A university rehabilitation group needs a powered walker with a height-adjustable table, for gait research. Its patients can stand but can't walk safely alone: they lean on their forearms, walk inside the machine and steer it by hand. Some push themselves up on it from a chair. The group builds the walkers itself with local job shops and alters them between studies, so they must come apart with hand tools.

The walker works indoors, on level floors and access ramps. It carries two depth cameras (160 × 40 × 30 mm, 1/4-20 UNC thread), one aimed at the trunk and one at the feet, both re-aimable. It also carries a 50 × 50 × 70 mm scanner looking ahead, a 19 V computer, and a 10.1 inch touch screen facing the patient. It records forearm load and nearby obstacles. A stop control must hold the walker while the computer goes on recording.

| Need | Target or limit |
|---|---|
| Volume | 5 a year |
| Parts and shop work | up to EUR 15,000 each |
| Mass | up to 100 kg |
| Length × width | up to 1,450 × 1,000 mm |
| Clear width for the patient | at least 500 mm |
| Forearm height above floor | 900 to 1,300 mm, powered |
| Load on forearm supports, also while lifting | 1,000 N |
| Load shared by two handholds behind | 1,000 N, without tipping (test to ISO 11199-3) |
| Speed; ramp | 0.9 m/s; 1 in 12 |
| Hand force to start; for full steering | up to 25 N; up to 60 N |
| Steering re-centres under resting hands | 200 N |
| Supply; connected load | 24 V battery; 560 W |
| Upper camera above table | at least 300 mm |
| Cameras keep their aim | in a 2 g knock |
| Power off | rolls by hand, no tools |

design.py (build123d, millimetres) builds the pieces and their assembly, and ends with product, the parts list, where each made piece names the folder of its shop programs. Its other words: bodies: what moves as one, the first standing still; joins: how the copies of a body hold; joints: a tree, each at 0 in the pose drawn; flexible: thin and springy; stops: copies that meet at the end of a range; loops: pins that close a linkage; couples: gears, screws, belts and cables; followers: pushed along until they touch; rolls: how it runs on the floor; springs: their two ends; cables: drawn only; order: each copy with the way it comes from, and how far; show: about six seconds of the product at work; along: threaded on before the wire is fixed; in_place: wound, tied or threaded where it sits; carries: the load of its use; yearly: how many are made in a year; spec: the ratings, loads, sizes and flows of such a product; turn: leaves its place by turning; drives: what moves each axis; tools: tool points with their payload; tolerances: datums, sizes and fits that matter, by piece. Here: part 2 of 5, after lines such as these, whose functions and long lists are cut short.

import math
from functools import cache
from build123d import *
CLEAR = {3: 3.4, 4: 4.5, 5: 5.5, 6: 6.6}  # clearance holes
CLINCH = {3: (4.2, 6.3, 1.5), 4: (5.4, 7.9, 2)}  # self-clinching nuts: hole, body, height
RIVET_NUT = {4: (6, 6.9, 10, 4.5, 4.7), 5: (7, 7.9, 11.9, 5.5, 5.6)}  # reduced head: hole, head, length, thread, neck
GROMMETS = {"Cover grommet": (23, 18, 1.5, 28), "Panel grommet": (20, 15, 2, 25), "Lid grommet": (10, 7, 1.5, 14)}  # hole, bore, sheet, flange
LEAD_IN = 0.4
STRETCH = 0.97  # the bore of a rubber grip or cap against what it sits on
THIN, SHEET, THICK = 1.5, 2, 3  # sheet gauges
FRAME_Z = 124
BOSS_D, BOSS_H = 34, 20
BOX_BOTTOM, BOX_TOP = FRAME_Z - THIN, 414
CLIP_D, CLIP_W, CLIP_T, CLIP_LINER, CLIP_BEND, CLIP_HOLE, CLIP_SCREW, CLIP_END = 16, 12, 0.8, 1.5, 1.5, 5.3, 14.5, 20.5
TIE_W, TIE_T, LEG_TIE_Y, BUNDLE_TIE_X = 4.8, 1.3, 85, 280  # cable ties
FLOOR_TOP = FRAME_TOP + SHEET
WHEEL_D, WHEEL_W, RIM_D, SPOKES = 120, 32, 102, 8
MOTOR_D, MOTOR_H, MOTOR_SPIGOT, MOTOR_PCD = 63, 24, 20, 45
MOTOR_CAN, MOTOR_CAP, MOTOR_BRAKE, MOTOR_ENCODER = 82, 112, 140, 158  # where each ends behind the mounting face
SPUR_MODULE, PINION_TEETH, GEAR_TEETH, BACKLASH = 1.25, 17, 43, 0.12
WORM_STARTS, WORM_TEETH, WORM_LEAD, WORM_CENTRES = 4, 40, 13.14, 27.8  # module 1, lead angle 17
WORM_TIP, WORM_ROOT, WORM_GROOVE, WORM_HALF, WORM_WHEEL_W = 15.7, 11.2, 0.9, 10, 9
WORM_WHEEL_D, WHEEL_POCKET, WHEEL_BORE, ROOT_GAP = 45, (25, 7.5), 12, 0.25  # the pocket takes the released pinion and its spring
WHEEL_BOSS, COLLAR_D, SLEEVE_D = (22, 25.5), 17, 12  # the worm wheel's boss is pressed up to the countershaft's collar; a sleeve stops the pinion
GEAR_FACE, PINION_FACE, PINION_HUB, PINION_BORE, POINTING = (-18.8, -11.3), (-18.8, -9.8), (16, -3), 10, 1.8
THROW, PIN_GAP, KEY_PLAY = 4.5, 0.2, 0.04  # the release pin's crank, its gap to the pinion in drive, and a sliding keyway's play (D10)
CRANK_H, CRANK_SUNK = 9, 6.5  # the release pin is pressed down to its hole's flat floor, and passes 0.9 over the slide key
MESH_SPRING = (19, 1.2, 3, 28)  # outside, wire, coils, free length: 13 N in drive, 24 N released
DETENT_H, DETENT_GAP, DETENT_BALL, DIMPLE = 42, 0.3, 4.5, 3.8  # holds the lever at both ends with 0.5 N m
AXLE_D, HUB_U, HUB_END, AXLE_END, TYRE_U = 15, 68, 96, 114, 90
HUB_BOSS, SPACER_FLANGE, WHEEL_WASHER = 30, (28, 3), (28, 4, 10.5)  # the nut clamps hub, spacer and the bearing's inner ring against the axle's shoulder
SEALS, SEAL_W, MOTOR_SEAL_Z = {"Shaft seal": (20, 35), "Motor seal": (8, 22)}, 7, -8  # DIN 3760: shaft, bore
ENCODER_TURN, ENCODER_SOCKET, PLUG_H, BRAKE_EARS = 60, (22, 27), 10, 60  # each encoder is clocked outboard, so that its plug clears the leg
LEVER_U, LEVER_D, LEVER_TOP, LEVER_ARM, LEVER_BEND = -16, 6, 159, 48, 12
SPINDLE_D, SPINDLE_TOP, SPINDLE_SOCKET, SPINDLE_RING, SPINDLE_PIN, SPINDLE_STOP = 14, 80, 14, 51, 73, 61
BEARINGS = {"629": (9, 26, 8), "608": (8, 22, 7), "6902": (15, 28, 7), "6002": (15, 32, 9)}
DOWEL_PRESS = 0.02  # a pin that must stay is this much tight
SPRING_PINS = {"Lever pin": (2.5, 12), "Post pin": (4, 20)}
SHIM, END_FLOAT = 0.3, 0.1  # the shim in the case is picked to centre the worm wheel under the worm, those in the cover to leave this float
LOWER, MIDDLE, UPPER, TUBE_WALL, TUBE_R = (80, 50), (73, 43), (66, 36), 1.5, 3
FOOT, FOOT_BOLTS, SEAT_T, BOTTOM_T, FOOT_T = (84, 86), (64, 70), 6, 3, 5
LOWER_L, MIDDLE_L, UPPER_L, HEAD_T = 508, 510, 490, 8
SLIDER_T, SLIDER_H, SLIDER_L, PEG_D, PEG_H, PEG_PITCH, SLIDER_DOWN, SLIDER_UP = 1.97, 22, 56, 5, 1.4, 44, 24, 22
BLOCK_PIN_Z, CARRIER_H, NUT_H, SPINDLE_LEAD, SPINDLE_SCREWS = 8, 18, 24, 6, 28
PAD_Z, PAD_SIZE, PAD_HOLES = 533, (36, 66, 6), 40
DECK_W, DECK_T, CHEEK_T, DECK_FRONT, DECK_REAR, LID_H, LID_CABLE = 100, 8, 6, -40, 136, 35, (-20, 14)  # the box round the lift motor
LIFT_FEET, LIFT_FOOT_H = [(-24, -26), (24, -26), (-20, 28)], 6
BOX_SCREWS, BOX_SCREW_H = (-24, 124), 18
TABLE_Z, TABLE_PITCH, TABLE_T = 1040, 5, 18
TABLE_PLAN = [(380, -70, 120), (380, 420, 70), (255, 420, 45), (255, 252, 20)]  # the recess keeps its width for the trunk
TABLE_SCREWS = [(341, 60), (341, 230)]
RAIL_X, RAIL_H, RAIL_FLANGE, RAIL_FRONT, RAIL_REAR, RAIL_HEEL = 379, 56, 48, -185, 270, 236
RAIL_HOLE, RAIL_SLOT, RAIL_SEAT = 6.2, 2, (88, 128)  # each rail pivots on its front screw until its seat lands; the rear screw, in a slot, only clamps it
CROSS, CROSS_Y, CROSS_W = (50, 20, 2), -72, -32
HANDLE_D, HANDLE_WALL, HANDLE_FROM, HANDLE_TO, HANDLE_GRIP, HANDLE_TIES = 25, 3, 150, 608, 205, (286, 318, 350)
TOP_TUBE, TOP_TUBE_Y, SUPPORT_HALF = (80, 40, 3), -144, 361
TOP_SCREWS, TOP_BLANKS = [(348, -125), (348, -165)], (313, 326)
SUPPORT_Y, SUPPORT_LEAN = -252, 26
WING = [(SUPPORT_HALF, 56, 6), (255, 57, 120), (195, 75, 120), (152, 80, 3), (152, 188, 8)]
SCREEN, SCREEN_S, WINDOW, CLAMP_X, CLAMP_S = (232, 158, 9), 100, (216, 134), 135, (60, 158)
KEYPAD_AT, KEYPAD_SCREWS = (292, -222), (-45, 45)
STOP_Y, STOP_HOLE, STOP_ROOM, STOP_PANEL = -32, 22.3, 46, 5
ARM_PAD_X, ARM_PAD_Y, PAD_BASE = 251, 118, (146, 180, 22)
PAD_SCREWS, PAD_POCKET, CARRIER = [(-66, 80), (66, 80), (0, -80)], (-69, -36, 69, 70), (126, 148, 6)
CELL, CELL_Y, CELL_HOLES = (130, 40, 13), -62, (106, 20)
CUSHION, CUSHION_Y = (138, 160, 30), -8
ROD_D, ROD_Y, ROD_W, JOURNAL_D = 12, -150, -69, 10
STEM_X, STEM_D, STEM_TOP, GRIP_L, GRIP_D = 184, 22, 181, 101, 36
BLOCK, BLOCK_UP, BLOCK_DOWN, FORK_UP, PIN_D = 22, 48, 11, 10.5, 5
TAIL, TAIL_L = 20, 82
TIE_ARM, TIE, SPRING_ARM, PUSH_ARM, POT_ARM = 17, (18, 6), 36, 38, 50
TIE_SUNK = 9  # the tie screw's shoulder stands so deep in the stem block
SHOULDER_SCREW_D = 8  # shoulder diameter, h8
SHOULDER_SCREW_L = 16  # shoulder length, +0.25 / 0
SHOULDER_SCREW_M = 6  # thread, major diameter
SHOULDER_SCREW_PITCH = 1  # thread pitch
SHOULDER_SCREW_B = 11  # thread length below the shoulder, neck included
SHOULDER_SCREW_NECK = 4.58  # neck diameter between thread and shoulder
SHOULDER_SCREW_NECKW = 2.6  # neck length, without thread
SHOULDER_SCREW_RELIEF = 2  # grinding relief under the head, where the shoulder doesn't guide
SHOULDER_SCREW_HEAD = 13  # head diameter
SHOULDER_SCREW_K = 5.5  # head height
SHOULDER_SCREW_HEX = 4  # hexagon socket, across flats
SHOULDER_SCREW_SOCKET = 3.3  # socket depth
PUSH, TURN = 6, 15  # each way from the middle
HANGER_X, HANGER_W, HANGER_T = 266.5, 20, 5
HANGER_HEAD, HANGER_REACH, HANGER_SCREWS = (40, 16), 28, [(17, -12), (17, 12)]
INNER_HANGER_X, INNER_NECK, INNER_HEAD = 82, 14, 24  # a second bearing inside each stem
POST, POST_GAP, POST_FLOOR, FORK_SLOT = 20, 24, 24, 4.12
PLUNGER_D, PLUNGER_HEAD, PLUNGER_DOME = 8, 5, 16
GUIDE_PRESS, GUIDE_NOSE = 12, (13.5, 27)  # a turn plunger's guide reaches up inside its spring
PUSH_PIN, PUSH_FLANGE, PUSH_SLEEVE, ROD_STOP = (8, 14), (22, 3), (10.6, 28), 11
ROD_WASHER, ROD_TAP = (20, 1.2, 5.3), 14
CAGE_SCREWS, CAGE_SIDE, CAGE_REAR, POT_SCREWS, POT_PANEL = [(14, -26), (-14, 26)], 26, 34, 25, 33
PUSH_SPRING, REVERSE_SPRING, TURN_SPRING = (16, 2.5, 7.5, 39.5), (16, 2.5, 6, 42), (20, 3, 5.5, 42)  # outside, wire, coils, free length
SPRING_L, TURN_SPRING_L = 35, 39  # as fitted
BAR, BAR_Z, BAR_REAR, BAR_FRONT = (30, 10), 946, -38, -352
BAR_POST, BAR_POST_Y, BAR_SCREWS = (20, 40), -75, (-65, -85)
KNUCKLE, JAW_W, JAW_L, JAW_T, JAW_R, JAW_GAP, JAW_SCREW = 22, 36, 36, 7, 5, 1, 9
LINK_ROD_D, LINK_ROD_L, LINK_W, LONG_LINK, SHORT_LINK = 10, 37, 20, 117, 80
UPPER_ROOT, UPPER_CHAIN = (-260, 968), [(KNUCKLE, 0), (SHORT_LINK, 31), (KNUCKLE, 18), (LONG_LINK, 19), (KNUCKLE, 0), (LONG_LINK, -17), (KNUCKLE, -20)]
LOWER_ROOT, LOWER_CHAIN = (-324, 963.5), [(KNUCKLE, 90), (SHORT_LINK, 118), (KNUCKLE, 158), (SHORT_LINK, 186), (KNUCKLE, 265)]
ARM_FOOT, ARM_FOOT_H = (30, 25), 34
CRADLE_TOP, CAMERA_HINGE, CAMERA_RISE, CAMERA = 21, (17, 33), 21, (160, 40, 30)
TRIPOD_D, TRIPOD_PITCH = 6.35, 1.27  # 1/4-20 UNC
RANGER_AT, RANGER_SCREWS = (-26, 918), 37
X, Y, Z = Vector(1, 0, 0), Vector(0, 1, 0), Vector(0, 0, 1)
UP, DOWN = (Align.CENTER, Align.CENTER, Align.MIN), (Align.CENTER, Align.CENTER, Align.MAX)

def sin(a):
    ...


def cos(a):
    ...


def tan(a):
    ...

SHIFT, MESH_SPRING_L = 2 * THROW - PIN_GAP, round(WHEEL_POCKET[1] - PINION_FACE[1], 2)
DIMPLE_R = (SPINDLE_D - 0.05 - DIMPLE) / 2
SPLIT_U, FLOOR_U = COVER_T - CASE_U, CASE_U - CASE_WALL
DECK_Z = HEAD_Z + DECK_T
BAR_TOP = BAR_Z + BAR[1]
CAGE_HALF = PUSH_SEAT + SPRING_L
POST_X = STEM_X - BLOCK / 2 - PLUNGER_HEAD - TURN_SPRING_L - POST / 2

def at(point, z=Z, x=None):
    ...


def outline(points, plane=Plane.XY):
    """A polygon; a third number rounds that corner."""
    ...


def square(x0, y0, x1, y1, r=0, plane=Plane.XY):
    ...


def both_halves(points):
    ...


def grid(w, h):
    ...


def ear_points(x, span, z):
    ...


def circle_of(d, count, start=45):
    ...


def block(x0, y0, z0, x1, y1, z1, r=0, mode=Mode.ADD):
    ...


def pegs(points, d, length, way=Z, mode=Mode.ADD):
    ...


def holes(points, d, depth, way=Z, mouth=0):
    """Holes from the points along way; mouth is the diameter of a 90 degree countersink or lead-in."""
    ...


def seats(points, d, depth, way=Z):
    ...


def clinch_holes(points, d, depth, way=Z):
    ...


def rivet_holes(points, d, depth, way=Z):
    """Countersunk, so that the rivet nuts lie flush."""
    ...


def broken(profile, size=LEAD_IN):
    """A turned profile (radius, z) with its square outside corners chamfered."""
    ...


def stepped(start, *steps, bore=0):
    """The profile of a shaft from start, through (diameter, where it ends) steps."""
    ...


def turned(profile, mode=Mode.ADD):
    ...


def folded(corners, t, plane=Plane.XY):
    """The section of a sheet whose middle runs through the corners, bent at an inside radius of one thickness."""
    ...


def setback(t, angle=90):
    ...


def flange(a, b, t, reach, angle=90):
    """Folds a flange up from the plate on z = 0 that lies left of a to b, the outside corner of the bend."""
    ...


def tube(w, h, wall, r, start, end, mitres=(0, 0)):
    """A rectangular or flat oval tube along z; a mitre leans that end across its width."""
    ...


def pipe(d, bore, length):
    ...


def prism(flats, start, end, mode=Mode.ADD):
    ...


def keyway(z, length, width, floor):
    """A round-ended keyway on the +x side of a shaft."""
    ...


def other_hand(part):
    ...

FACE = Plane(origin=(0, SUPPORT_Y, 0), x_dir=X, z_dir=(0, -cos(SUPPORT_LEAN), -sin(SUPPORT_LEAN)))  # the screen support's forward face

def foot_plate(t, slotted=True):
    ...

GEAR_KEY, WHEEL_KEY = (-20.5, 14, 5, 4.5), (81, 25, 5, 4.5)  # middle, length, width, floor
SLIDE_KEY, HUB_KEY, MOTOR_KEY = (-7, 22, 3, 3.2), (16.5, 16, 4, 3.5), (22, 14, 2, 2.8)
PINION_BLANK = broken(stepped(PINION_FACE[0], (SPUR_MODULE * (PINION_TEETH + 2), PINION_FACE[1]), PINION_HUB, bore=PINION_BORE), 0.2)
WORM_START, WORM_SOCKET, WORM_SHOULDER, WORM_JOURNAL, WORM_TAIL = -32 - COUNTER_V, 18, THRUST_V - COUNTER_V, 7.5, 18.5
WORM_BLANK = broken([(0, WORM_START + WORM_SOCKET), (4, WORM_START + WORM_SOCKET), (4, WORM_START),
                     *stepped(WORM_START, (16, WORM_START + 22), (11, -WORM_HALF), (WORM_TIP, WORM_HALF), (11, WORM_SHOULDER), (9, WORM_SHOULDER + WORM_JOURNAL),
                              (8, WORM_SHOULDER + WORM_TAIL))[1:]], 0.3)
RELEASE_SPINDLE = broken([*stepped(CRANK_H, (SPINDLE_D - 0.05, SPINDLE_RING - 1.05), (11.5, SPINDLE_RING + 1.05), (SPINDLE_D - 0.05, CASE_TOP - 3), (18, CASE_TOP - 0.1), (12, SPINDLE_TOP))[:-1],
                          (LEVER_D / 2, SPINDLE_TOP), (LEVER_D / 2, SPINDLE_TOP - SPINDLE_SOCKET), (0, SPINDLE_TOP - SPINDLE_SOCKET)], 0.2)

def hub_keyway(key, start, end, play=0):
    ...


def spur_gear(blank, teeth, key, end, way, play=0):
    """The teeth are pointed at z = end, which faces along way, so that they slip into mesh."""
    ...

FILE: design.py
@cache
def make_pinion():
    """Slides on its key: its spring holds it in mesh, and the release pin only pushes it out."""
    return spur_gear(PINION_BLANK, PINION_TEETH, SLIDE_KEY, PINION_FACE[0], -Z, KEY_PLAY)


def throated_section(z):
    """The worm wheel's outline at z: each gap is what the worm's thread sweeps there. A tooth lies on +x."""
    rolling, pitch = WORM_TEETH * WORM_LEAD / WORM_STARTS / 2 / math.pi, 2 * math.pi / WORM_TEETH
    root = WORM_CENTRES - math.sqrt((WORM_TIP / 2 + ROOT_GAP) ** 2 - z**2)
    tip = min(WORM_WHEEL_D / 2, WORM_CENTRES - math.sqrt((WORM_ROOT / 2 + ROOT_GAP) ** 2 - z**2))

    def flank(radius, k, side):
        reach, turns = math.acos(root / radius), []
        for step in range(-40, 41):
            angle = reach * step / 40
            x, y = WORM_CENTRES - radius * math.cos(angle), radius * math.sin(angle)
            thread = (WORM_LEAD / WORM_STARTS - WORM_GROOVE + BACKLASH) / 2 - (math.hypot(x, z) - WORM_ROOT / 2) * tan(20)
            turns.append(side * (angle - (y - WORM_LEAD * math.atan2(z, x) / 2 / math.pi) / rolling) + thread / rolling)
        turn = (k + 0.5) * pitch + side * max(turns)
        return radius * math.cos(turn), radius * math.sin(turn), z

    radii, edges = [root + (tip - root) * share for share in (0, 0.1, 0.3, 0.6, 1)], []
    for k in range(WORM_TEETH):
        falling, rising = [flank(r, k, -1) for r in radii[::-1]], [flank(r, k, 1) for r in radii]
        edges += [Edge.make_spline(falling), Edge.make_line(falling[-1], rising[0]), Edge.make_spline(rising), Edge.make_line(rising[-1], flank(tip, k + 1, -1))]
    return Face(Wire(edges))


@cache
def make_worm_wheel():
    """Throated, and cut with a hob like its worm, so that the two touch along lines"""
    half, (pocket, floor) = WORM_WHEEL_W / 2, WHEEL_POCKET
    with BuildPart() as wheel:
        loft([throated_section(half * k / 3) for k in range(-3, 4)])
        turned(stepped(0, (pocket + 6, floor + 3.5), WHEEL_BOSS))
        holes([(0, 0, -half)], pocket, half + floor)
        seats([(0, 0, WHEEL_BOSS[1])], WHEEL_BORE, WHEEL_BOSS[1], -Z)
        hub_keyway(HUB_KEY, 0, FLOOR_U)
    return wheel.part


@cache
def make_worm():
    """Four right-hand starts; at z = 0 a groove lies on +x. The motor's keyed shaft is free to slide in its socket"""
    def flank(r, k, side):
        turn = (side * (WORM_GROOVE / 2 + (r - WORM_ROOT / 2) * tan(20)) - WORM_HALF) * 360 / WORM_LEAD + k * 360 / WORM_STARTS
        return r * cos(turn), r * sin(turn)

    radii = [WORM_ROOT / 2 + (WORM_TIP - WORM_ROOT) * k / 8 for k in range(5)]
    with BuildSketch(Plane.XY.offset(-WORM_HALF)) as section:
        with BuildLine():
            for k in range(WORM_STARTS):
                for side in (-1, 1):
                    Spline(*[flank(r, k, side) for r in radii])
                RadiusArc(flank(radii[0], k, -1), flank(radii[0], k, 1), -radii[0])
                RadiusArc(flank(radii[-1], k, 1), flank(radii[-1], k + 1, -1), -radii[-1])
        make_face()
    with BuildPart() as worm:
        turned([p for p in WORM_BLANK if p[0] < WORM_ROOT / 2 or p[1] < -2 * WORM_HALF])
        add(Solid.extrude_linear_with_rotation(section.face().moved(Pos(0, 0, -WORM_HALF)), (0, 0, -WORM_HALF), Z * 2 * WORM_HALF, 2 * WORM_HALF * 360 / WORM_LEAD))
        hub_keyway(MOTOR_KEY, WORM_START, WORM_START + WORM_SOCKET, KEY_PLAY)
    return worm.part


@cache
def make_release_spindle():
    with BuildPart() as spindle:
        turned(RELEASE_SPINDLE)
        holes([(-THROW, 0, CRANK_H)], 3 - DOWEL_PRESS, CRANK_SUNK)
        with Locations(*[at(way * DIMPLE_R + Z * DETENT_H, way) for way in (Y, -Y)]):
            Cone(0, DIMPLE, DIMPLE, align=UP, mode=Mode.SUBTRACT)
        holes([(-6, 0, SPINDLE_PIN)], SPRING_PINS["Lever pin"][0], 12, X)
        holes([(-6, 0, SPINDLE_STOP)], 3 - DOWEL_PRESS, 12, X)
    return spindle.part


@cache
def make_spring(size, length):
    return pipe(size[0], size[0] - 2 * size[1], length)


def make_mesh_spring():
    return make_spring(MESH_SPRING, MESH_SPRING_L)


@cache
def make_release_lever():
    with BuildPart() as lever:
        with BuildLine():
            FilletPolyline((0, 0, SPINDLE_TOP - SPINDLE_SOCKET), (0, 0, LEVER_TOP), (LEVER_ARM, 0, LEVER_TOP), radius=LEVER_BEND)
        with BuildSketch(Plane.XY.offset(SPINDLE_TOP - SPINDLE_SOCKET)):
            Circle(LEVER_D / 2)
        sweep()
        holes([(-LEVER_D / 2, 0, SPINDLE_PIN)], SPRING_PINS["Lever pin"][0], LEVER_D, X)
    return lever.part


# ---------------------------------------------------------------- lifting columns
def slider_spots(size, z, inset=0):
    """Where sliders sit on a tube, as (point, outward) for the wide and for the narrow faces."""
    return [(Y * s * (size[1] / 2 - inset) + Z * z, Y * s) for s in (-1, 1)], [(X * s * (size[0] / 2 - inset) + Z * z, X * s) for s in (-1, 1)]


def column_tube(size, length, slider_heights, pinned):
    with BuildPart() as part:
        tube(*size, TUBE_WALL, TUBE_R, 0, length)
        for z in slider_heights:  # for the sliders' pegs
            holes([(x, -size[1] / 2, z) for x in (-PEG_PITCH / 2, PEG_PITCH / 2)], PEG_D, size[1], Y)
            holes([(-size[0] / 2, 0, z)], PEG_D, size[0], X)
        if pinned:
            holes([(-size[0] / 2, 0, BLOCK_PIN_Z)], 4, size[0], X)
    return part.part


@cache
def make_lower_tube():
    return column_tube(LOWER, LOWER_L, [LOWER_L - SLIDER_DOWN], False)


@cache
def make_middle_tube():
    return column_tube(MIDDLE, MIDDLE_L, [SLIDER_UP, MIDDLE_L - SLIDER_DOWN], True)


@cache
def make_upper_tube():
    return column_tube(UPPER, UPPER_L, [SLIDER_UP], True)


@cache
def make_wide_slider():
    """The column's maker picks each slider to fit the gap between its tubes"""
    with BuildPart() as slider:
        block(-SLIDER_L / 2, -SLIDER_H / 2, 0, SLIDER_L / 2, SLIDER_H / 2, SLIDER_T, 4)
        pegs(ear_points(0, PEG_PITCH, 0), PEG_D, PEG_H, -Z)
    return slider.part


ROUND_SLIDER = broken(stepped(-PEG_H, (PEG_D, 0), (SLIDER_H, SLIDER_T)), 0.2)


@cache
def make_round_slider():
    with BuildPart() as slider:
        turned(ROUND_SLIDER)
    return slider.part


@cache
def make_foot_flange():
    x, y = LOWER[0] / 2 - TUBE_WALL, LOWER[1] / 2 - TUBE_WALL
    with BuildPart() as plate:
        foot_plate(FOOT_T)
        block(-x, -y, 0, x, y, FOOT_T, TUBE_R - TUBE_WALL, Mode.SUBTRACT)
    return plate.part


@cache
def make_bottom_plate():
    with BuildPart() as plate:
        foot_plate(BOTTOM_T)
        holes(ear_points(0, SPINDLE_SCREWS, 0), CLEAR[4], BOTTOM_T)
    return plate.part


@cache
def make_column_pad():
    with BuildPart() as pad:
        block(-PAD_SIZE[1] / 2, -PAD_SIZE[0] / 2, 0, PAD_SIZE[1] / 2, PAD_SIZE[0] / 2, PAD_SIZE[2], 3)
        holes(ear_points(0, PAD_HOLES, 0), 6, PAD_SIZE[2])
    return pad.part


@cache
def make_head_plate():
    """Welded all round to the upper tube below and to the motor deck above"""
    with BuildPart() as plate:
        block(-UPPER[0] / 2, -UPPER[1] / 2, 0, UPPER[0] / 2, UPPER[1] / 2, HEAD_T, TUBE_R)
        seats([(0, 0, HEAD_T)], BEARINGS["608"][1] - 0.01, HEAD_T, -Z)
    return plate.part


@cache
def make_motor_deck():
    """Its top is z = 0"""
    with BuildPart() as deck:
        block(-DECK_W / 2, DECK_FRONT, -DECK_T, DECK_W / 2, DECK_REAR, 0)
        holes([(0, 0)], 18, DECK_T, -Z)
        holes(LIFT_FEET, 4, DECK_T, -Z)
        for y, way in ((DECK_FRONT, Y), (DECK_REAR, -Y)):
            holes([(0, y, -DECK_T / 2)], 3, 8, way)
    return deck.part


@cache
def make_deck_cheek():
    """Is welded on the motor deck and takes the side rail's screws; x runs rearward"""
    with BuildPart() as cheek:
        extrude(outline([(DECK_FRONT, 0), (DECK_REAR, 0), (DECK_REAR, LID_H - 1, 3), (DECK_FRONT, LID_H - 1, 3)]), CHEEK_T)
        holes([(y, BOX_SCREW_H) for y in BOX_SCREWS], 6, CHEEK_T)
    return cheek.part


@cache
def make_motor_lid():
    top, front, rear, foot = LID_H - THIN / 2, DECK_FRONT - THIN / 2, DECK_REAR + THIN / 2, -DECK_T - THIN
    with BuildPart() as lid:
        extrude(folded([(front, foot), (front, top), (rear, top), (rear, foot)], THIN, Plane.YZ), DECK_W / 2 - CHEEK_T - 1, both=True)
        holes([(0, DECK_FRONT - THIN, -DECK_T / 2)], CLEAR[3], DECK_REAR - DECK_FRONT + 2 * THIN, Y)
        holes([(LID_CABLE[0], DECK_REAR, LID_CABLE[1])], GROMMETS["Lid grommet"][0], THIN, Y)
    return lid.part


# ---------------------------------------------------------------- table
def in_table(y, z):
    """A level place (y, z) as (y, w) in the table's frame."""
    return y * cos(TABLE_PITCH) - (z - TABLE_Z) * sin(TABLE_PITCH), y * sin(TABLE_PITCH) + (z - TABLE_Z) * cos(TABLE_PITCH)


@cache
def make_left_side_rail():
    """x runs forward, y up, z inward."""
    top = -setback(THICK)
    with BuildPart() as rail:
        extrude(outline([(-RAIL_REAR + 3, top), (-RAIL_HEEL, -RAIL_H, 4), (-RAIL_FRONT - 4, -RAIL_H, 4), (-RAIL_FRONT, top)]), THICK)
        flange((-RAIL_FRONT - 1, 0), (-RAIL_REAR + 4, 0), THICK, RAIL_FLANGE)
        front, rear = ((-y, w) for y, w in (in_table(y, DECK_Z + BOX_SCREW_H) for y in BOX_SCREWS))
        holes([front], RAIL_HOLE, THICK)
        with BuildSketch():
            with Locations(rear):
                SlotCenterToCenter(RAIL_SLOT, CLEAR[6], rotation=90)
        extrude(amount=THICK, mode=Mode.SUBTRACT)
        block(-CROSS_Y - CROSS[0] / 2 - 0.1, CROSS_W - CROSS[1] / 2 - 0.1, 0, -CROSS_Y + CROSS[0] / 2 + 0.1, CROSS_W + CROSS[1] / 2 + 0.1, THICK, 3, Mode.SUBTRACT)
        block(162, -42, 0, 170, -15, THICK, 1, Mode.SUBTRACT)
        holes([(-y, 0, RAIL_X - x) for x, y in TOP_SCREWS], CLEAR[5], THICK, -Y)
        holes([(-y, -THICK, RAIL_X - x) for x, y in TABLE_SCREWS], CLEAR[4], THICK, Y, 8)
    return rail.part


@cache
def make_right_side_rail():
    return other_hand(make_left_side_rail())


CHEEK_TOP = DECK_Z + LID_H - 1


@cache
def make_rail_seat():
    """Stands between the pitched rail's flange and the rear end of the level motor box; x runs rearward"""
    front, rear = ((y, TABLE_Z - THICK / cos(TABLE_PITCH) - y * tan(TABLE_PITCH) - CHEEK_TOP) for y in RAIL_SEAT)
    with BuildPart() as seat:
        extrude(outline([(front[0], 0), (rear[0], 0), rear, front]), THICK)
    return seat.part


@cache
def make_cross_tube():
    with BuildPart() as cross:
        tube(*CROSS, 3, -RAIL_X, RAIL_X)
    return cross.part


@cache
def make_rear_handle():
    return pipe(HANDLE_D, HANDLE_D - 2 * HANDLE_WALL, HANDLE_TO - HANDLE_FROM)


POST_L = TABLE_Z + (CROSS_W - CROSS[1] / 2) / cos(TABLE_PITCH) - BAR_POST_Y * tan(TABLE_PITCH) - BAR_TOP


@cache
def make_bar_post():
    """Stands plumb under the pitched cross tube; x runs forward"""
    w, t = BAR_POST[1] / 2, BAR_POST[0] / 2
    with BuildPart() as post:
        extrude(outline([(-w, 0), (w, 0), (w, POST_L + w * tan(TABLE_PITCH)), (-w, POST_L - w * tan(TABLE_PITCH))], Plane.XZ), t, both=True)
        holes([(BAR_POST_Y - y, 0) for y in BAR_SCREWS], 6, 17)
    return post.part


def pad_screws():
    return [(side * ARM_PAD_X + x, ARM_PAD_Y + y) for side in (-1, 1) for x, y in PAD_SCREWS]


@cache
def make_table():
    with BuildPart() as table:
        extrude(outline(both_halves(TABLE_PLAN)), TABLE_T)
        holes([(0, STOP_Y)], STOP_HOLE, TABLE_T)
        holes([(0, STOP_Y)], STOP_ROOM, TABLE_T - STOP_PANEL)
        holes(both_halves(TABLE_SCREWS), 2.8, 14.5)
        holes(pad_screws(), CLEAR[4], TABLE_T)
        holes(ear_points(0, 2 * ARM_PAD_X, ARM_PAD_Y), 8, TABLE_T)  # load cell leads
    return table.part


def stem_slot(w):
    """Half the length and width that a stem sweeps at height w; the top wall's slot is its stop."""
    return [round(STEM_D / 2 / cos(a) + (w - ROD_W) * tan(a), 2) for a in (TURN, PUSH)]


def hanger_screws():
    return both_halves([(hanger + x, ROD_Y + y) for hanger in (HANGER_X, INNER_HANGER_X) for x, y in HANGER_SCREWS])


def cage_screws():
    return [(x, ROD_Y + y) for x, y in CAGE_SCREWS]


@cache
def make_top_tube():
    """z runs across, x rearward, y up."""
    w, h, wall = TOP_TUBE
    with BuildPart() as part:
        tube(w, h, wall, 4, -SUPPORT_HALF, SUPPORT_HALF)
        for y, (long, wide) in ((h / 2 - wall, stem_slot(THICK + h)), (-h / 2, stem_slot(15))):
            with BuildSketch(Plane(origin=(ROD_Y - TOP_TUBE_Y, y, 0), x_dir=Z, z_dir=Y)):
                with Locations(*ear_points(0, 2 * STEM_X, 0)):
                    RectangleRounded(2 * long, 2 * wide, 8)
            extrude(amount=wall, mode=Mode.SUBTRACT)
        for d, points in ((4, cage_screws()), (5, hanger_screws() + both_halves(TOP_SCREWS))):
            rivet_holes([(y - TOP_TUBE_Y, -h / 2, x) for x, y in points], d, wall, Y)
        holes([(-w / 2, 0, -x) for x in TOP_BLANKS], 4, wall, X)
    return part.part


@cache
def make_screen_support():
    bend = setback(THICK, 90 - SUPPORT_LEAN)
    with BuildPart() as support:
        block(-SUPPORT_HALF, SUPPORT_Y + bend, 0, SUPPORT_HALF, TOP_TUBE_Y + TOP_TUBE[0] / 2, THICK)
        flange((-SUPPORT_HALF, SUPPORT_Y), (SUPPORT_HALF, SUPPORT_Y), THICK, 12, 90 - SUPPORT_LEAN)
        extrude(outline(both_halves([(SUPPORT_HALF, 10), *WING]), FACE), -THICK)
        extrude(square(-WINDOW[0] / 2, SCREEN_S - WINDOW[1] / 2, WINDOW[0] / 2, SCREEN_S + WINDOW[1] / 2, 2, FACE), -THICK, mode=Mode.SUBTRACT)
        clinch_holes([FACE.from_local_coords((x, s, 0)) for x in (-CLAMP_X, CLAMP_X) for s in CLAMP_S], 4, THICK, -FACE.z_dir)
        long, wide = stem_slot(15)
        for x in (-STEM_X, STEM_X):
            block(x - long, ROD_Y - wide, 0, x + long, ROD_Y + wide, THICK, 8, Mode.SUBTRACT)
        holes(cage_screws() + [(KEYPAD_AT[0] + x, KEYPAD_AT[1]) for x in KEYPAD_SCREWS], CLEAR[4], THICK)
        holes(hanger_screws() + both_halves(TOP_SCREWS), CLEAR[5], THICK)
    return support.part


@cache
def make_screen_clamp():
    """x runs outward from the screws' line."""
    half, edge = (CLAMP_S[1] - CLAMP_S[0]) / 2, SCREEN[0] / 2 - CLAMP_X
    with BuildPart() as clamp:
        block(edge + 0.2, -half - 7, 0, 7, half + 7, 5, 2)
        block(edge + 0.2, -half + 8, 0, 0, half - 8, SCREEN[2] + 3)
        block(edge - 8, -half + 8, SCREEN[2], 0, half - 8, SCREEN[2] + 3)
        holes([(0, -half), (0, half)], CLEAR[4], 5)
    return clamp.part


CELL_SPOTS = [(x, CELL_Y + y) for x, y in grid(*CELL_HOLES)]  # two at its fixed end, two at its loaded end


@cache
def make_pad_base():
    w, l, h = PAD_BASE[0] / 2, PAD_BASE[1] / 2, PAD_BASE[2]
    with BuildPart() as base:
        block(-w, -l, 0, w, l, h, 3)
        extrude(square(*PAD_POCKET, 12), h - 4, mode=Mode.SUBTRACT)
        holes(PAD_SCREWS, 4, 15)
        holes(CELL_SPOTS[:2], CLEAR[5], h)
        holes(CELL_SPOTS[:2], 10, h - 8)
        holes([(0, -26)], 8, h)
    return base.part


@cache
def make_pad_carrier():
    """Lies in the cushion, and takes the forearm's load to the load cell"""
    w, l, t = CARRIER[0] / 2, CARRIER[1] / 2, CARRIER[2]
    with BuildPart() as carrier:
        block(-w, CUSHION_Y - l, 0, w, CUSHION_Y + l, t, 8)
        holes(CELL_SPOTS[2:], CLEAR[5], t)
    return carrier.part

@cache
def make_pad_plate():
    """Lies face down: z points to the table and x to the walker's right."""
    w, front, rear = CUSHION[0] / 2, CELL_Y - CELL[1] / 2 - 6, PAD_BASE[1] / 2 - 4
    with BuildPart() as plate:
        extrude(outline([(-w, front + setback(SHEET)), (w, front + setback(SHEET)), (w, rear, 6), (-w, rear, 6)]), SHEET)
        flange((-w, front), (w - 32, front), SHEET, 13)
        holes(CELL_SPOTS[:2], CLEAR[5], SHEET)
    return plate.part


SENSOR_BOX = Location((0, -21, 44), (40, 0, 0))


@cache
def make_sensor_housing():
    """Plugs into the rear handle along -z; y is up."""
    with BuildPart() as housing:
        with Locations(SENSOR_BOX):
            Box(36, 48, 64)
        pegs([(0, 0, -20)], HANDLE_D - 2 * HANDLE_WALL - 0.2, 20)
        pegs([(0, 0)], 30, 40)
        with Locations(SENSOR_BOX):
            with Locations((-3, 0, 0)):
                Box(36, 42, 58, mode=Mode.SUBTRACT)
            with Locations((17, -15, 2)):
                Box(4, 8, 20, mode=Mode.SUBTRACT)
        holes([(0, 0, -20)], 12, 56)
    return housing.part


# ---------------------------------------------------------------- handlebar
ROD_END = HANGER_X + 6.5
ROCKER_ROD = broken(stepped(-ROD_END, (JOURNAL_D - 0.04, 1.1 - HANGER_X), (ROD_D, HANGER_X - 1.1), (JOURNAL_D - 0.04, ROD_END)))
POT_PIN = broken([*stepped(-BLOCK / 2, (PIN_D + 0.01, BLOCK / 2), (12, BLOCK / 2 + 12))[:-1], (3, BLOCK / 2 + 12), (3, BLOCK / 2 + 1.6), (0, BLOCK / 2 + 1.6)], 0.3)


@cache
def make_rocker_rod():
    with BuildPart() as rod:
        turned(ROCKER_ROD)
        holes([(-ROD_D / 2, 0, z) for z in (-STEM_X, STEM_X)], PIN_D + 0.06, ROD_D, X)
        holes([(-ROD_D / 2, 0, z) for z in (-POST_X, 0, POST_X)], 4, ROD_D, X)
    return rod.part


def hanger_plate(width, head_l, bore):
    """On the rod's axis, x up and z outward."""
    half, head, neck, bend = width / 2, HANGER_HEAD[0] / 2, -ROD_W - head_l, -ROD_W - setback(HANGER_T)
    with BuildPart() as hanger:
        extrude(outline([(0, -half), (neck, -half, 5), (neck, -head, 2), (bend, -head), (bend, head), (neck, head, 2), (neck, half, 5), (0, half)]), HANGER_T)
        pegs([(0, 0)], HANGER_W, HANGER_T)
        flange((-ROD_W, -head), (-ROD_W, head), HANGER_T, HANGER_REACH)
        holes([(0, 0)], bore, HANGER_T)
        holes([(-ROD_W, y, x) for x, y in HANGER_SCREWS], CLEAR[5], HANGER_T, -X)
    return hanger.part


@cache
def make_hanger():
    return hanger_plate(HANGER_W, HANGER_HEAD[1], JOURNAL_D + 2)


@cache
def make_inner_hanger():
    """Its neck is narrow, to clear the tie bar"""
    return hanger_plate(INNER_NECK, INNER_HEAD, ROD_D + 2)


@cache
def make_stem_block():
    """Straddles the rod, which runs along x through the origin."""
    half = BLOCK / 2
    with BuildPart() as part:
        block(-half, -half, -BLOCK_DOWN, half, half, BLOCK_UP)
        block(-half, -ROD_D / 2 - 0.05, -BLOCK_DOWN, half, ROD_D / 2 + 0.05, FORK_UP, mode=Mode.SUBTRACT)
        holes([(0, -half, 0)], PIN_D - DOWEL_PRESS, BLOCK, Y)
        holes([(0, -half, TIE_ARM)], SHOULDER_SCREW_M, BLOCK, Y)
        holes([(0, -half, TIE_ARM)], SHOULDER_SCREW_D, TIE_SUNK, Y)
    return part.part


STEM_L = STEM_TOP - ROD_W - BLOCK_UP


@cache
def make_stem():
    return pipe(STEM_D, STEM_D - 3, STEM_L)


@cache
def make_stem_tail():
    with BuildPart() as tail:
        tube(TAIL, TAIL, 1.5, 2, 0, TAIL_L)
    return tail.part


@cache
def make_tail_sleeve():
    with BuildPart() as sleeve:
        block(-12, -12, -10, 12, 12, 32, 3)
        block(-TAIL / 2 - 0.1, -TAIL / 2 - 0.1, 0, TAIL / 2 + 0.1, TAIL / 2 + 0.1, 32, 2, Mode.SUBTRACT)
        holes([(0, 0, -10)], 12, 10)
        holes([(0, 0, -5)], 4, 12, Y)
    return sleeve.part


@cache
def make_pot_pin():
    with BuildPart() as pin:
        turned(POT_PIN)
        holes([(0, 0, BLOCK / 2 + 7)], 3, 6, X)
    return pin.part


@cache
def make_tie_bar():
    with BuildPart() as bar:
        with BuildSketch():
            SlotCenterToCenter(2 * STEM_X, TIE[0])
        extrude(amount=TIE[1])
        holes(ear_points(0, 2 * STEM_X, 0), SHOULDER_SCREW_D + 0.06, TIE[1])
    return bar.part


PLUNGER_GRIP, DOME_RIM = TURN_SPRING_L + POST, PLUNGER_HEAD - PLUNGER_DOME + math.sqrt(PLUNGER_DOME**2 - (TURN_SPRING[0] / 2) ** 2)
PLUNGER = broken(stepped(-PLUNGER_GRIP - 9, (6, 3 - PLUNGER_GRIP), (PLUNGER_D - 0.06, 0), (TURN_SPRING[0], PLUNGER_HEAD + 1)), 0.3)
PLUNGER_GUIDE = broken(stepped(-POST, (GUIDE_PRESS + 0.03, 0), GUIDE_NOSE, bore=PLUNGER_D), 0.3)
PUSH_PLUNGER = broken(stepped(0, PUSH_FLANGE, PUSH_SLEEVE, bore=PLUNGER_D), 0.4)
SPRING_ROD = broken(stepped(-CAGE_HALF, (PLUNGER_D - 0.05, -PUSH_PIN[0] / 2), (ROD_STOP, PUSH_PIN[0] / 2), (PLUNGER_D - 0.05, CAGE_HALF)), 0.3)


@cache
def make_plunger():
    """Its spring bears on z = 0, and its dome on the stem block. It slides in damping grease"""
    with BuildPart() as plunger:
        turned(PLUNGER)
        with BuildSketch(Plane.XZ) as cap:
            with BuildLine():
                RadiusArc((0, PLUNGER_HEAD), (TURN_SPRING[0] / 2, DOME_RIM), PLUNGER_DOME)
                Polyline((TURN_SPRING[0] / 2, DOME_RIM), (TURN_SPRING[0] / 2, 2 * PLUNGER_HEAD), (0, 2 * PLUNGER_HEAD), (0, PLUNGER_HEAD))
            make_face()
        revolve(cap.sketch, Axis.Z, mode=Mode.SUBTRACT)
    return plunger.part


@cache
def make_plunger_guide():
    with BuildPart() as guide:
        turned(PLUNGER_GUIDE)
    return guide.part


@cache
def make_push_plunger():
    """Slides on the fixed spring rod. The push post's pins roll on its flange in line with the spring, so nothing cocks it"""
    with BuildPart() as plunger:
        turned(PUSH_PLUNGER)
    return plunger.part


@cache
def make_spring_rod():
    """Its collar is as wide as the push pins are thick, and stops both plungers at neutral"""
    with BuildPart() as rod:
        turned(SPRING_ROD)
        for way in (Z, -Z):
            holes([way * -CAGE_HALF], 5, ROD_TAP, way)
    return rod.part


def rocker_post(width, top, hole):
    """Sits on the rod, which runs along x"""
    block(-width / 2, -POST / 2, -POST / 2, width / 2, POST / 2, top)
    seats([(width / 2, 0, 0)], ROD_D + 0.05, width, -X)
    holes([(0, -POST / 2, 0)], hole, POST, Y)


@cache
def make_turn_post():
    with BuildPart() as post:
        rocker_post(POST, SPRING_ARM + 11, CLEAR[4])
        holes([(POST / 2, 0, SPRING_ARM)], GUIDE_PRESS, POST, -X)
    return post.part


@cache
def make_push_post():
    """Pinned to the rod. Its cheeks straddle the push plungers, and its fork takes the slide potentiometer's lever"""
    top = POT_ARM + 6
    with BuildPart() as post:
        rocker_post(2 * POST, top, SPRING_PINS["Post pin"][0])
        holes([(POST, 0, PUSH_ARM)], PUSH_PIN[0] - DOWEL_PRESS, 2 * POST, -X)
        block(-POST_GAP / 2, -POST, POST_FLOOR, POST_GAP / 2, POST, top, mode=Mode.SUBTRACT)
        block(-POST, -FORK_SLOT / 2, POT_ARM - 3, POST, FORK_SLOT / 2, top, mode=Mode.SUBTRACT)
    return post.part


@cache
def make_pot_bracket():
    """On the potentiometer's axis, z forward; x runs to the post."""
    reach = STEM_X - POST_X
    with BuildPart() as bracket:
        block(-11, -10, 0, reach + 7, 10, 2, 6)
        block(14, -4, 0, reach, 4, 7)
        pegs([(reach, 0)], 12, POT_PANEL - POST / 2)
        holes([(0, 0)], 7.3, 2)
        holes([(7.8, 0)], 3, 2)
        holes([(reach, 0)], CLEAR[4], POT_PANEL)
    return bracket.part


@cache
def make_spring_cage():
    """Hangs under the top tube, z down and x to the walker's right; its front wall carries the spring rod"""
    end, back = CAGE_HALF + THICK, setback(THICK)
    with BuildPart() as cage:
        block(back - CAGE_SIDE, back - end, 0, 22, CAGE_REAR, THICK)
        flange((back - CAGE_SIDE, -end), (22, -end), THICK, -ROD_W - PUSH_ARM + 10)
        holes([(0, -end, -ROD_W - PUSH_ARM)], CLEAR[5], THICK, Y)
        flange((-CAGE_SIDE, 32), (-CAGE_SIDE, -32), THICK, -ROD_W - POT_ARM + 7)
        holes([(-x, y) for x, y in CAGE_SCREWS], CLEAR[4], THICK)
        holes([(-CAGE_SIDE, y, -ROD_W - POT_ARM) for y in (-POT_SCREWS, POT_SCREWS)], CLEAR[3], THICK, X)
        extrude(square(-18, -ROD_W - POT_ARM - 1.5, 18, -ROD_W - POT_ARM + 1.5, 0, Plane.YZ.offset(-CAGE_SIDE)), THICK, mode=Mode.SUBTRACT)
    return cage.part


def make_push_spring():
    return make_spring(PUSH_SPRING, SPRING_L)


def make_reverse_spring():
    return make_spring(REVERSE_SPRING, SPRING_L)


def make_turn_spring():
    return make_spring(TURN_SPRING, TURN_SPRING_L)


# ---------------------------------------------------------------- camera arms
JAW_FACE = JAW_GAP / 2 + JAW_T
ARM_FOOT_Y = UPPER_ROOT[0] + JAW_FACE + ARM_FOOT[1] / 2


@cache
def make_camera_bar():
    with BuildPart() as bar:
        block(-BAR[0] / 2, BAR_FRONT, 0, BAR[0] / 2, BAR_REAR, BAR[1])
        holes([(0, y) for y in BAR_SCREWS], CLEAR[6], BAR[1])
        holes(ear_points(0, 16, ARM_FOOT_Y), CLEAR[5], BAR[1])
        holes(ear_points(0, 2 * JAW_SCREW, LOWER_ROOT[0] - KNUCKLE / 2), 4, BAR[1])
    return bar.part


@cache
def make_arm_foot():
    w, l = ARM_FOOT[0] / 2, ARM_FOOT[1] / 2
    with BuildPart() as foot:
        block(-w, -l, 0, w, l, ARM_FOOT_H)
        holes(ear_points(0, 16, 0), 5, 14)
        holes([(x, -l, UPPER_ROOT[1] + KNUCKLE / 2 - BAR_TOP) for x in (-JAW_SCREW, JAW_SCREW)], 4, 2 * l, Y)
    return foot.part


def curved_link(length, bow):
    with BuildPart() as link:
        with BuildSketch():
            with BuildLine(mode=Mode.PRIVATE) as middle:
                ThreePointArc((-length / 2, 0), (0, bow), (length / 2, 0))
            SlotArc(middle.wire(), LINK_W)
        extrude(amount=THICK, dir=Z)
        holes(ear_points(0, length, 0), CLEAR[4], THICK)
    return link.part


@cache
def make_long_link():
    return curved_link(LONG_LINK, 8)


@cache
def make_short_link():
    return curved_link(SHORT_LINK, 4)


LINK_ROD = broken(stepped(-LINK_ROD_L / 2, (LINK_ROD_D, LINK_ROD_L / 2), bore=4), 0.3)


@cache
def make_link_rod():
    with BuildPart() as rod:
        turned(LINK_ROD)  # M4 from each end
    return rod.part


@cache
def make_knuckle():
    """A slit clamp for two rods, which run along x. Its screws and those of the links are tightened to 2.5 N m."""
    with BuildPart() as knuckle:
        extrude(square(-JAW_L / 2, -JAW_FACE, JAW_L / 2, JAW_FACE, JAW_R, Plane.YZ), JAW_W / 2, both=True)
        holes([(-JAW_W / 2, y, 0) for y in (-KNUCKLE / 2, KNUCKLE / 2)], LINK_ROD_D, JAW_W, X)
        block(-JAW_W / 2, -KNUCKLE / 2, -JAW_GAP / 2, JAW_W / 2, JAW_L / 2, JAW_GAP / 2, mode=Mode.SUBTRACT)
        holes([(x, 0, -JAW_FACE) for x in (-JAW_SCREW, JAW_SCREW)], CLEAR[4], 2 * JAW_FACE)
    return knuckle.part


CHEEK_IN, CHEEK_OUT = 24.5, 28


@cache
def make_camera_cradle():
    """Screwed to the last rod, which runs along x; y rearward."""
    with BuildPart() as cradle:
        block(-CHEEK_OUT, -8, CRADLE_TOP - 5, CHEEK_OUT, 26, CRADLE_TOP)
        for side in (-1, 1):
            extrude(outline([(-14, -13, 9), (20, -13, 12), (26, CRADLE_TOP), (-8, CRADLE_TOP), (-14, 10)], Plane.YZ.offset(side * CHEEK_IN)), side * (CHEEK_OUT - CHEEK_IN))
            pegs([X * side * LINK_ROD_L / 2], 14, CHEEK_OUT - LINK_ROD_L / 2, X * side)
        holes([X * -CHEEK_OUT], CLEAR[4], 2 * CHEEK_OUT, X)
        holes([(0, CAMERA_HINGE[0], CRADLE_TOP - 5)], CLEAR[6], 5)
    return cradle.part


RANGER_Y = BAR_REAR + 4


@cache
def make_ranger_bracket():
    """Hangs under the camera bar; z points forward and y up from the bar's underside."""
    with BuildPart() as bracket:
        extrude(outline([(-56, -setback(SHEET)), (-56, -42, 3), (15, -42, 3), (15, -setback(SHEET))]), SHEET)
        flange((BAR[0] / 2, 0), (-BAR[0] / 2, 0), SHEET, 62)
        holes([(0, 0, RANGER_Y - y) for y in BAR_SCREWS], CLEAR[6], SHEET, -Y)
        clinch_holes(ear_points(RANGER_AT[0], RANGER_SCREWS, RANGER_AT[1] - BAR_Z), 3, SHEET)
    return bracket.part


# ---------------------------------------------------------------- standard parts
@cache
def make_screw(standard, d, length):
    cap, button = {3: 5.5, 4: 7, 5: 8.5, 6: 10}.get(d), {3: 5.7, 4: 7.6, 5: 9.5, 6: 10.5, TRIPOD_D: 11.1}.get(d)
    r, tip = d / 2, [(0, -length), (0.38 * d, -length), (d / 2, 0.12 * d - length)]
    with BuildPart() as screw:
        if standard == "ISO4762":
            top = d
            turned([*tip, (r, 0), (cap / 2, 0), (cap / 2, 0.9 * d), (0.45 * cap, d), (0, d)])
        elif standard == "ISO7380":
            top = 0.55 * d
            turned([*tip, (r, 0), (button / 2, 0), (button / 2, 0.08 * d), (0.45 * button, 0.22 * d), (0.33 * button, 0.43 * d), (0.2 * button, top), (0, top)])
        elif standard == "ISO10642":
            top = 0
            turned([*tip, (r, -0.62 * d), (1.12 * d, 0), (0, 0)])
        elif standard == "ISO4026":
            top = 0
            turned([*tip, (r, 0), (0, 0)])
        else:  # wood screw
            top = 0
            turned([(0, -length), (0.15, -length), (r, 1.2 * d - length), (r, -r), (d, 0), (0, 0)])
        prism({"ISO4762": 0.8, "ISO4026": 0.5}.get(standard, 0.6) * d, top - 0.38 * d, top, Mode.SUBTRACT)
    return screw.part


@cache
def make_nut(standard, d):
    flats, height, collar = {4: (7, 3.2, 5), 6: (10, 5.2, 7), 8: (13, 6.8, 9.2), 10: (16, 8.4, 11.4)}[d]
    with BuildPart() as nut:
        prism(flats, 0, 4.8 if standard == "DIN1587" else height)
        if standard == "DIN1587":
            turned([(0, 0), (4.75, 0), (4.75, 12, 4.7), (0, 12)])
        if standard == "ISO10511":
            turned([(0, 0), (0.47 * flats, 0), (0.47 * flats, height), (0.4 * flats, collar), (0, collar)])
        holes([(0, 0)], d, 7.5 if standard == "DIN1587" else 2 * d)
    return nut.part


@cache
def make_turned(*steps, start=0, bore=0):
    with BuildPart() as part:
        turned(stepped(start, *steps, bore=bore))
    return part.part


@cache
def make_dowel(d, length):
    with BuildPart() as pin:
        turned(broken(stepped(0, (d, length)), d / 10))
    return pin.part


@cache
def make_spring_pin(d, length):
    """ISO 8752, as it sits in its hole."""
    with BuildPart() as pin:
        turned(broken(stepped(-length / 2, (d, length / 2), bore=0.6 * d), d / 16))
        block(-0.06 * d, -d, -length, 0.06 * d, 0, length, mode=Mode.SUBTRACT)
    return pin.part


def make_clinch_nut(d):
    hole, body, height = CLINCH[d]
    return make_turned((hole, 0), (body, height), start=-0.9, bore=d)


@cache
def make_rivet_nut(d):
    """Swollen to its hole; the collar that folds behind the wall is left out"""
    hole, head, length, thread, neck = RIVET_NUT[d]
    with BuildPart() as nut:
        turned([(neck / 2, 0), (head / 2, 0), (hole / 2, (hole - head) / 2), (hole / 2, -length), (d / 2, -length), (d / 2, thread - length), (neck / 2, thread - length)])
    return nut.part


@cache
def make_grommet(hole, bore, sheet, outside, slit=False):
    with BuildPart() as grommet:
        turned([(bore / 2, 2), (outside / 2, 2, 0.8), (outside / 2, 0), (hole / 2, 0), (hole / 2, -sheet), (outside / 2, -sheet), (outside / 2, -sheet - 2, 0.8), (bore / 2, -sheet - 2)])
        if slit:
            block(0, -0.1, -sheet - 2, outside, 0.1, 2, mode=Mode.SUBTRACT)
    return grommet.part


@cache
def make_cable_tie(back, front, height, back_r):
    """Drawn round a tube and the leads that lie on its +x side; the head is underneath."""
    def loop(grow):
        x0, x1, y = -back - grow, front + grow, height / 2 + grow
        return outline([(x0, -y, back_r + grow), (x1, -y, y - 0.5), (x1, y, y - 0.5), (x0, y, back_r + grow)], Plane.XY.offset(-TIE_W / 2))

    with BuildPart() as tie:
        extrude(loop(TIE_T), TIE_W)
        block(-4, -height / 2 - 5.6, -3.95, 4, -height / 2, 3.95)
        extrude(loop(0), TIE_W, mode=Mode.SUBTRACT)
    return tie.part


CLIP_RISE, CLIP_LEGS = CLIP_D / 2 + CLIP_LINER + CLIP_T, 2 * CLIP_T + 0.2


@cache
def make_clip_band():
    """Lies on z = 0; the bundle runs along y, and the screw stands at +x."""
    loop, bend, upper = CLIP_RISE - CLIP_T / 2, CLIP_BEND + CLIP_T / 2, CLIP_LEGS - CLIP_T / 2
    fall = math.degrees(math.asin((CLIP_RISE - upper - bend) / (loop + bend)))
    knee = (loop + bend) * cos(fall)
    with BuildPart() as band:
        with BuildLine(Plane.XZ) as path:
            Line((CLIP_END, CLIP_T / 2), (0, CLIP_T / 2))
            CenterArc((0, CLIP_RISE), loop, -90, -270 - fall)
            CenterArc((knee, upper + bend), bend, 180 - fall, 90 + fall)
            Line((knee, upper), (CLIP_END, upper))
        with BuildSketch(Plane(origin=(CLIP_END, 0, CLIP_T / 2), x_dir=Y, z_dir=-X)):
            Rectangle(CLIP_W, CLIP_T)
        sweep(path=path.line)
        holes([(CLIP_SCREW, 0)], CLIP_HOLE, CLIP_LEGS)
        fillet(band.edges().filter_by(Axis.Z).group_by(Axis.X)[-1], 0.4 * CLIP_W)
    return band.part


@cache
def make_clip_liner():
    with BuildPart() as liner:
        with BuildSketch(Plane.YZ) as channel:  # grips the band's edges
            with Locations((0, (CLIP_T + CLIP_LINER - 0.8) / 2)):
                Rectangle(CLIP_W + 2.4, CLIP_T + CLIP_LINER + 0.8)
            with Locations((0, CLIP_T / 2)):
                Rectangle(CLIP_W + 0.1, CLIP_T + 0.1, mode=Mode.SUBTRACT)
            with Locations((0, -0.5)):
                Rectangle(CLIP_W - 4, 1.2, mode=Mode.SUBTRACT)
        extrude(amount=7)
        revolve(channel.sketch, axis=Axis((0, 0, CLIP_RISE), Y), revolution_arc=294)
        split(bisect_by=Plane.XY)
    return liner.part


@cache
def make_edge_strip():
    """Grips the inner wall's edge, where the leads pass"""
    with BuildPart() as strip:
        block(-8, -2.4, FLOOR_TOP + 10, 1.5, 2.4, BOX_TOP - 10, 1)
        block(-8, 0.1 - SHEET / 2, 0, 0, SHEET / 2 - 0.1, BOX_TOP, mode=Mode.SUBTRACT)
    return strip.part


@cache
def make_inner_ring(size):
    bore, outside, width = BEARINGS[size]
    return pipe(bore + 0.32 * (outside - bore), bore, width)


@cache
def make_outer_ring(size):
    bore, outside, width = BEARINGS[size]
    land, inside = outside / 2 - 0.13 * (outside - bore), bore / 2 + 0.16 * (outside - bore) + 0.04
    with BuildPart() as ring:
        turned([(land, 0), (outside / 2, 0), (outside / 2, width), (land, width), (land, width - 0.3), (inside, width - 0.3), (inside, 0.3), (land, 0.3)])
    return ring.part


@cache
def make_key(middle, length, width, floor):
    with BuildPart() as key:
        with BuildSketch(Plane.YZ.offset(floor)):
            with Locations((0, middle)):
                SlotOverall(length, width, rotation=90)
        extrude(amount=width)
    return key.part


@cache
def make_shaft_seal(d, outside):
    """The air side lies on z = 0."""
    r, rim = d / 2, outside / 2
    with BuildPart() as seal:
        turned([(rim - 0.4, 0), (rim, 0.7), (rim, SEAL_W - 0.7), (rim - 0.4, SEAL_W), (rim - 1.5, SEAL_W), (rim - 1.5, 2), (r + 2.1, 2), (r + 2.1, 6.6), (r + 1.6, 6.6), (r, 5), (r + 1.4, 2),
                (r + 1.5, 0)])
    return seal.part


@cache
def make_o_ring():
    with BuildPart() as ring:
        Torus(6.35, 0.75)
    return ring.part


@cache
def make_shim(size):
    outside = BEARINGS[size][1]
    return pipe(outside - 0.1, outside - 4, SHIM)


@cache
def make_detent_body():
    """Ball plunger M8 x 16; its nose lies on z = 0."""
    with BuildPart() as body:
        turned(broken(stepped(-16, (8, 0)), 0.6))
        holes([(0, 0)], DETENT_BALL + 0.1, 10, -Z)
        block(-4, -0.6, -16, 4, 0.6, -14.5, mode=Mode.SUBTRACT)
    return body.part


@cache
def make_detent_ball():
    with BuildPart() as ball:
        Sphere(DETENT_BALL / 2)
    return ball.part


@cache
def make_lever_cap():
    with BuildPart() as cap:
        turned([(STRETCH * LEVER_D / 2, -18), (4, -18), (4, 2, 1.5), (0, 2), (0, 0), (STRETCH * LEVER_D / 2, 0)])
    return cap.part


@cache
def make_ball_knob():
    with BuildPart() as knob:
        with Locations((0, 0, 7)):
            Sphere(8)
        split(bisect_by=Plane.XY)
        holes([(0, 0)], 4, 8)
    return knob.part


@cache
def make_tube_plug():
    w, h, wall = CROSS[0] / 2, CROSS[1] / 2, CROSS[2]
    with BuildPart() as plug:
        block(-w, -h, 0, w, h, 4, 2)
        block(wall - w - 0.04, wall - h - 0.04, -11, w - wall + 0.04, h - wall + 0.04, 0, 1)
        block(wall - w + 2, wall - h + 2, -11, w - wall - 2, h - wall - 2, 0, mode=Mode.SUBTRACT)
    return plug.part


def make_shoulder_screw_screw():
    down = (Align.CENTER, Align.CENTER, Align.MAX)
    with BuildPart() as screw:
        with Locations((0, 0, SHOULDER_SCREW_L + SHOULDER_SCREW_K)):
            Cylinder(SHOULDER_SCREW_HEAD / 2, SHOULDER_SCREW_K, align=down)
        chamfer(screw.edges().group_by(Axis.Z)[-1], 0.04 * SHOULDER_SCREW_HEAD)
        with BuildSketch(Plane.XY.offset(SHOULDER_SCREW_L + SHOULDER_SCREW_K)):
            RegularPolygon(SHOULDER_SCREW_HEX / 2, 6, major_radius=False)
        extrude(amount=-SHOULDER_SCREW_SOCKET, mode=Mode.SUBTRACT)
        with Locations((0, 0, SHOULDER_SCREW_L)):
            Cylinder(0.47 * SHOULDER_SCREW_D, SHOULDER_SCREW_RELIEF, align=down)
        with Locations((0, 0, SHOULDER_SCREW_L - SHOULDER_SCREW_RELIEF)):
            Cylinder(SHOULDER_SCREW_D / 2, SHOULDER_SCREW_L - SHOULDER_SCREW_RELIEF, align=down)  # the ground shoulder
        chamfer(screw.edges().group_by(Axis.Z)[0], 0.03 * SHOULDER_SCREW_D)
        Cylinder(SHOULDER_SCREW_NECK / 2, SHOULDER_SCREW_NECKW, align=down)
        with Locations((0, 0, -SHOULDER_SCREW_NECKW)):
            Cylinder(SHOULDER_SCREW_M / 2, SHOULDER_SCREW_B - SHOULDER_SCREW_NECKW, align=down)  # the thread, at its major diameter
        chamfer(screw.edges().group_by(Axis.Z)[0], 0.6 * SHOULDER_SCREW_PITCH)
    return screw.part


# ---------------------------------------------------------------- bought units
@cache
def make_motor_can():
    with BuildPart() as can:
        turned([(4.05, 2), (MOTOR_SPIGOT / 2, 2), (MOTOR_SPIGOT / 2, 0), (MOTOR_D / 2, 0, 1), (MOTOR_D / 2, -MOTOR_CAN), (29, -MOTOR_CAN), (29, -72), (21, -72), (21, -12),
                (11, -12), (11, -9), (4.05, -9)])
        holes(circle_of(MOTOR_PCD, 4), 4, 10, -Z)
    return can.part


@cache
def make_motor_end_cap():
    with BuildPart() as cap:
        turned([(29, -MOTOR_CAN), (MOTOR_D / 2, -MOTOR_CAN), (MOTOR_D / 2, -MOTOR_CAP, 3), (4.05, -MOTOR_CAP), (4.05, 9 - MOTOR_CAP), (29, 9 - MOTOR_CAP)])
        for way in (Y, -Y):  # brush holders
            pegs([way * 10.1 + Z * (18 - MOTOR_CAP)], 8, 20, way)
            pegs([way * 29 + Z * (18 - MOTOR_CAP)], 15, 7, way)
    return cap.part


def screw_heads(points, d, way):
    """The heads of a bought unit's own screws."""
    with Locations(*[at(p, way) for p in points]):
        Cone(d / 2, 0.35 * d, 0.4 * d, align=UP)
    holes([Vector(p) + way * 0.15 * d for p in points], 0.4 * d, 0.25 * d, way)


@cache
def make_motor_brake():
    with BuildPart() as brake:
        turned([(22, -MOTOR_CAP), (26, -MOTOR_CAP), (26, -MOTOR_CAP - 7), (28, -MOTOR_CAP - 7), (28, -MOTOR_BRAKE, 1.5), (5, -MOTOR_BRAKE), (5, -MOTOR_CAP - 6), (22, -MOTOR_CAP - 6)])
        for d in (BRAKE_EARS - 8, BRAKE_EARS):  # ears
            pegs([(x, y, -MOTOR_CAP) for x, y in circle_of(d, 4)], 7, 4, -Z)
        screw_heads([(x, y, -MOTOR_CAP - 4) for x, y in circle_of(BRAKE_EARS, 4)], 5.5, -Z)
    return brake.part


SOCKET_Z = 8 - MOTOR_ENCODER
PLUG_TAIL = Vector(ENCODER_SOCKET[1] + PLUG_H / 2, 0, SOCKET_Z - 11)


@cache
def make_motor_encoder():
    with BuildPart() as encoder:
        block(-26, -21, -MOTOR_ENCODER, ENCODER_SOCKET[0], 21, -MOTOR_BRAKE, 10)
        block(-4, -27.5, -MOTOR_BRAKE - 2, 4, 27.5, -MOTOR_BRAKE, 3)
        screw_heads([(0, y, -MOTOR_BRAKE - 2) for y in (-24.2, 24.2)], 5, -Z)
        holes([(0, 0, -MOTOR_BRAKE)], 30, 14, -Z)
        block(ENCODER_SOCKET[0], -12, SOCKET_Z - 5, ENCODER_SOCKET[1], 12, SOCKET_Z + 5)
        extrude(plug_nose(), ENCODER_SOCKET[0] - ENCODER_SOCKET[1], dir=X, mode=Mode.SUBTRACT)
    return encoder.part


def plug_nose(grow=0):
    """One corner is cut off, as its key."""
    y, z = 10.5 + grow, 3.5 + grow
    return outline([(-y, -z), (y, -z), (y, z - 2), (y - 2, z), (-y, z)], Plane.YZ.offset(ENCODER_SOCKET[1]).shift_origin((ENCODER_SOCKET[1], 0, SOCKET_Z)))


@cache
def make_encoder_plug():
    """Angled, so that its lead leaves along the leg."""
    with BuildPart() as plug:
        block(ENCODER_SOCKET[1], -12, SOCKET_Z - 5, ENCODER_SOCKET[1] + PLUG_H, 12, SOCKET_Z + 5, 1)
        extrude(plug_nose(0.02), -4.5, dir=X)
        pegs([PLUG_TAIL], 8, 6)
    return plug.part


@cache
def make_armature():
    """Shaft with code disc, brake disc, commutator and windings."""
    with BuildPart() as armature:
        turned([*stepped(-152, (8, -149), (26, -148), (8, -117.5), (42, -112.5), (8, -101), (20, -86), (32, -70), (41, -22), (32, -14), (8, 29))[:-1], (3.4, 30), (0, 30)])
        keyway(*MOTOR_KEY)
    return armature.part


@cache
def make_wheel_hub():
    inner, outer, rim, bore, boss = TYRE_U - WHEEL_W / 2, TYRE_U + WHEEL_W / 2, RIM_D / 2, AXLE_D / 2, HUB_BOSS / 2
    with BuildPart() as hub:
        turned([(bore + LEAD_IN, HUB_U), (boss, HUB_U), (boss, inner + 8), (rim - 5, inner + 8), (rim - 4, inner), (rim, inner), (rim, outer), (rim - 5, outer), (rim - 6, inner + 12),
                (boss, inner + 12), (boss, HUB_END), (bore, HUB_END), (bore, HUB_U + LEAD_IN)])
        with Locations((0, 0, inner + 10)):
            with PolarLocations(rim / 2 + 5, SPOKES):
                Box(rim - 18, 3, WHEEL_W - 14, align=UP)
        holes([(0, 0, HUB_END)], HUB_BOSS, WHEEL_W)  # the washer's seat
        hub_keyway(WHEEL_KEY, HUB_U, HUB_END)
    return hub.part


@cache
def make_tyre():
    with BuildPart() as tyre:
        turned([(RIM_D / 2, TYRE_U - WHEEL_W / 2), (WHEEL_D / 2, TYRE_U - WHEEL_W / 2, 7), (WHEEL_D / 2, TYRE_U + WHEEL_W / 2, 7), (RIM_D / 2, TYRE_U + WHEEL_W / 2)])
    return tyre.part


CASTER_H = FRAME_Z - BOSS_H


@cache
def make_caster_stem():
    with BuildPart() as stem:
        turned(stepped(-44, (16, -40), (12, -5), (30, 0), (10, 15)))
    return stem.part
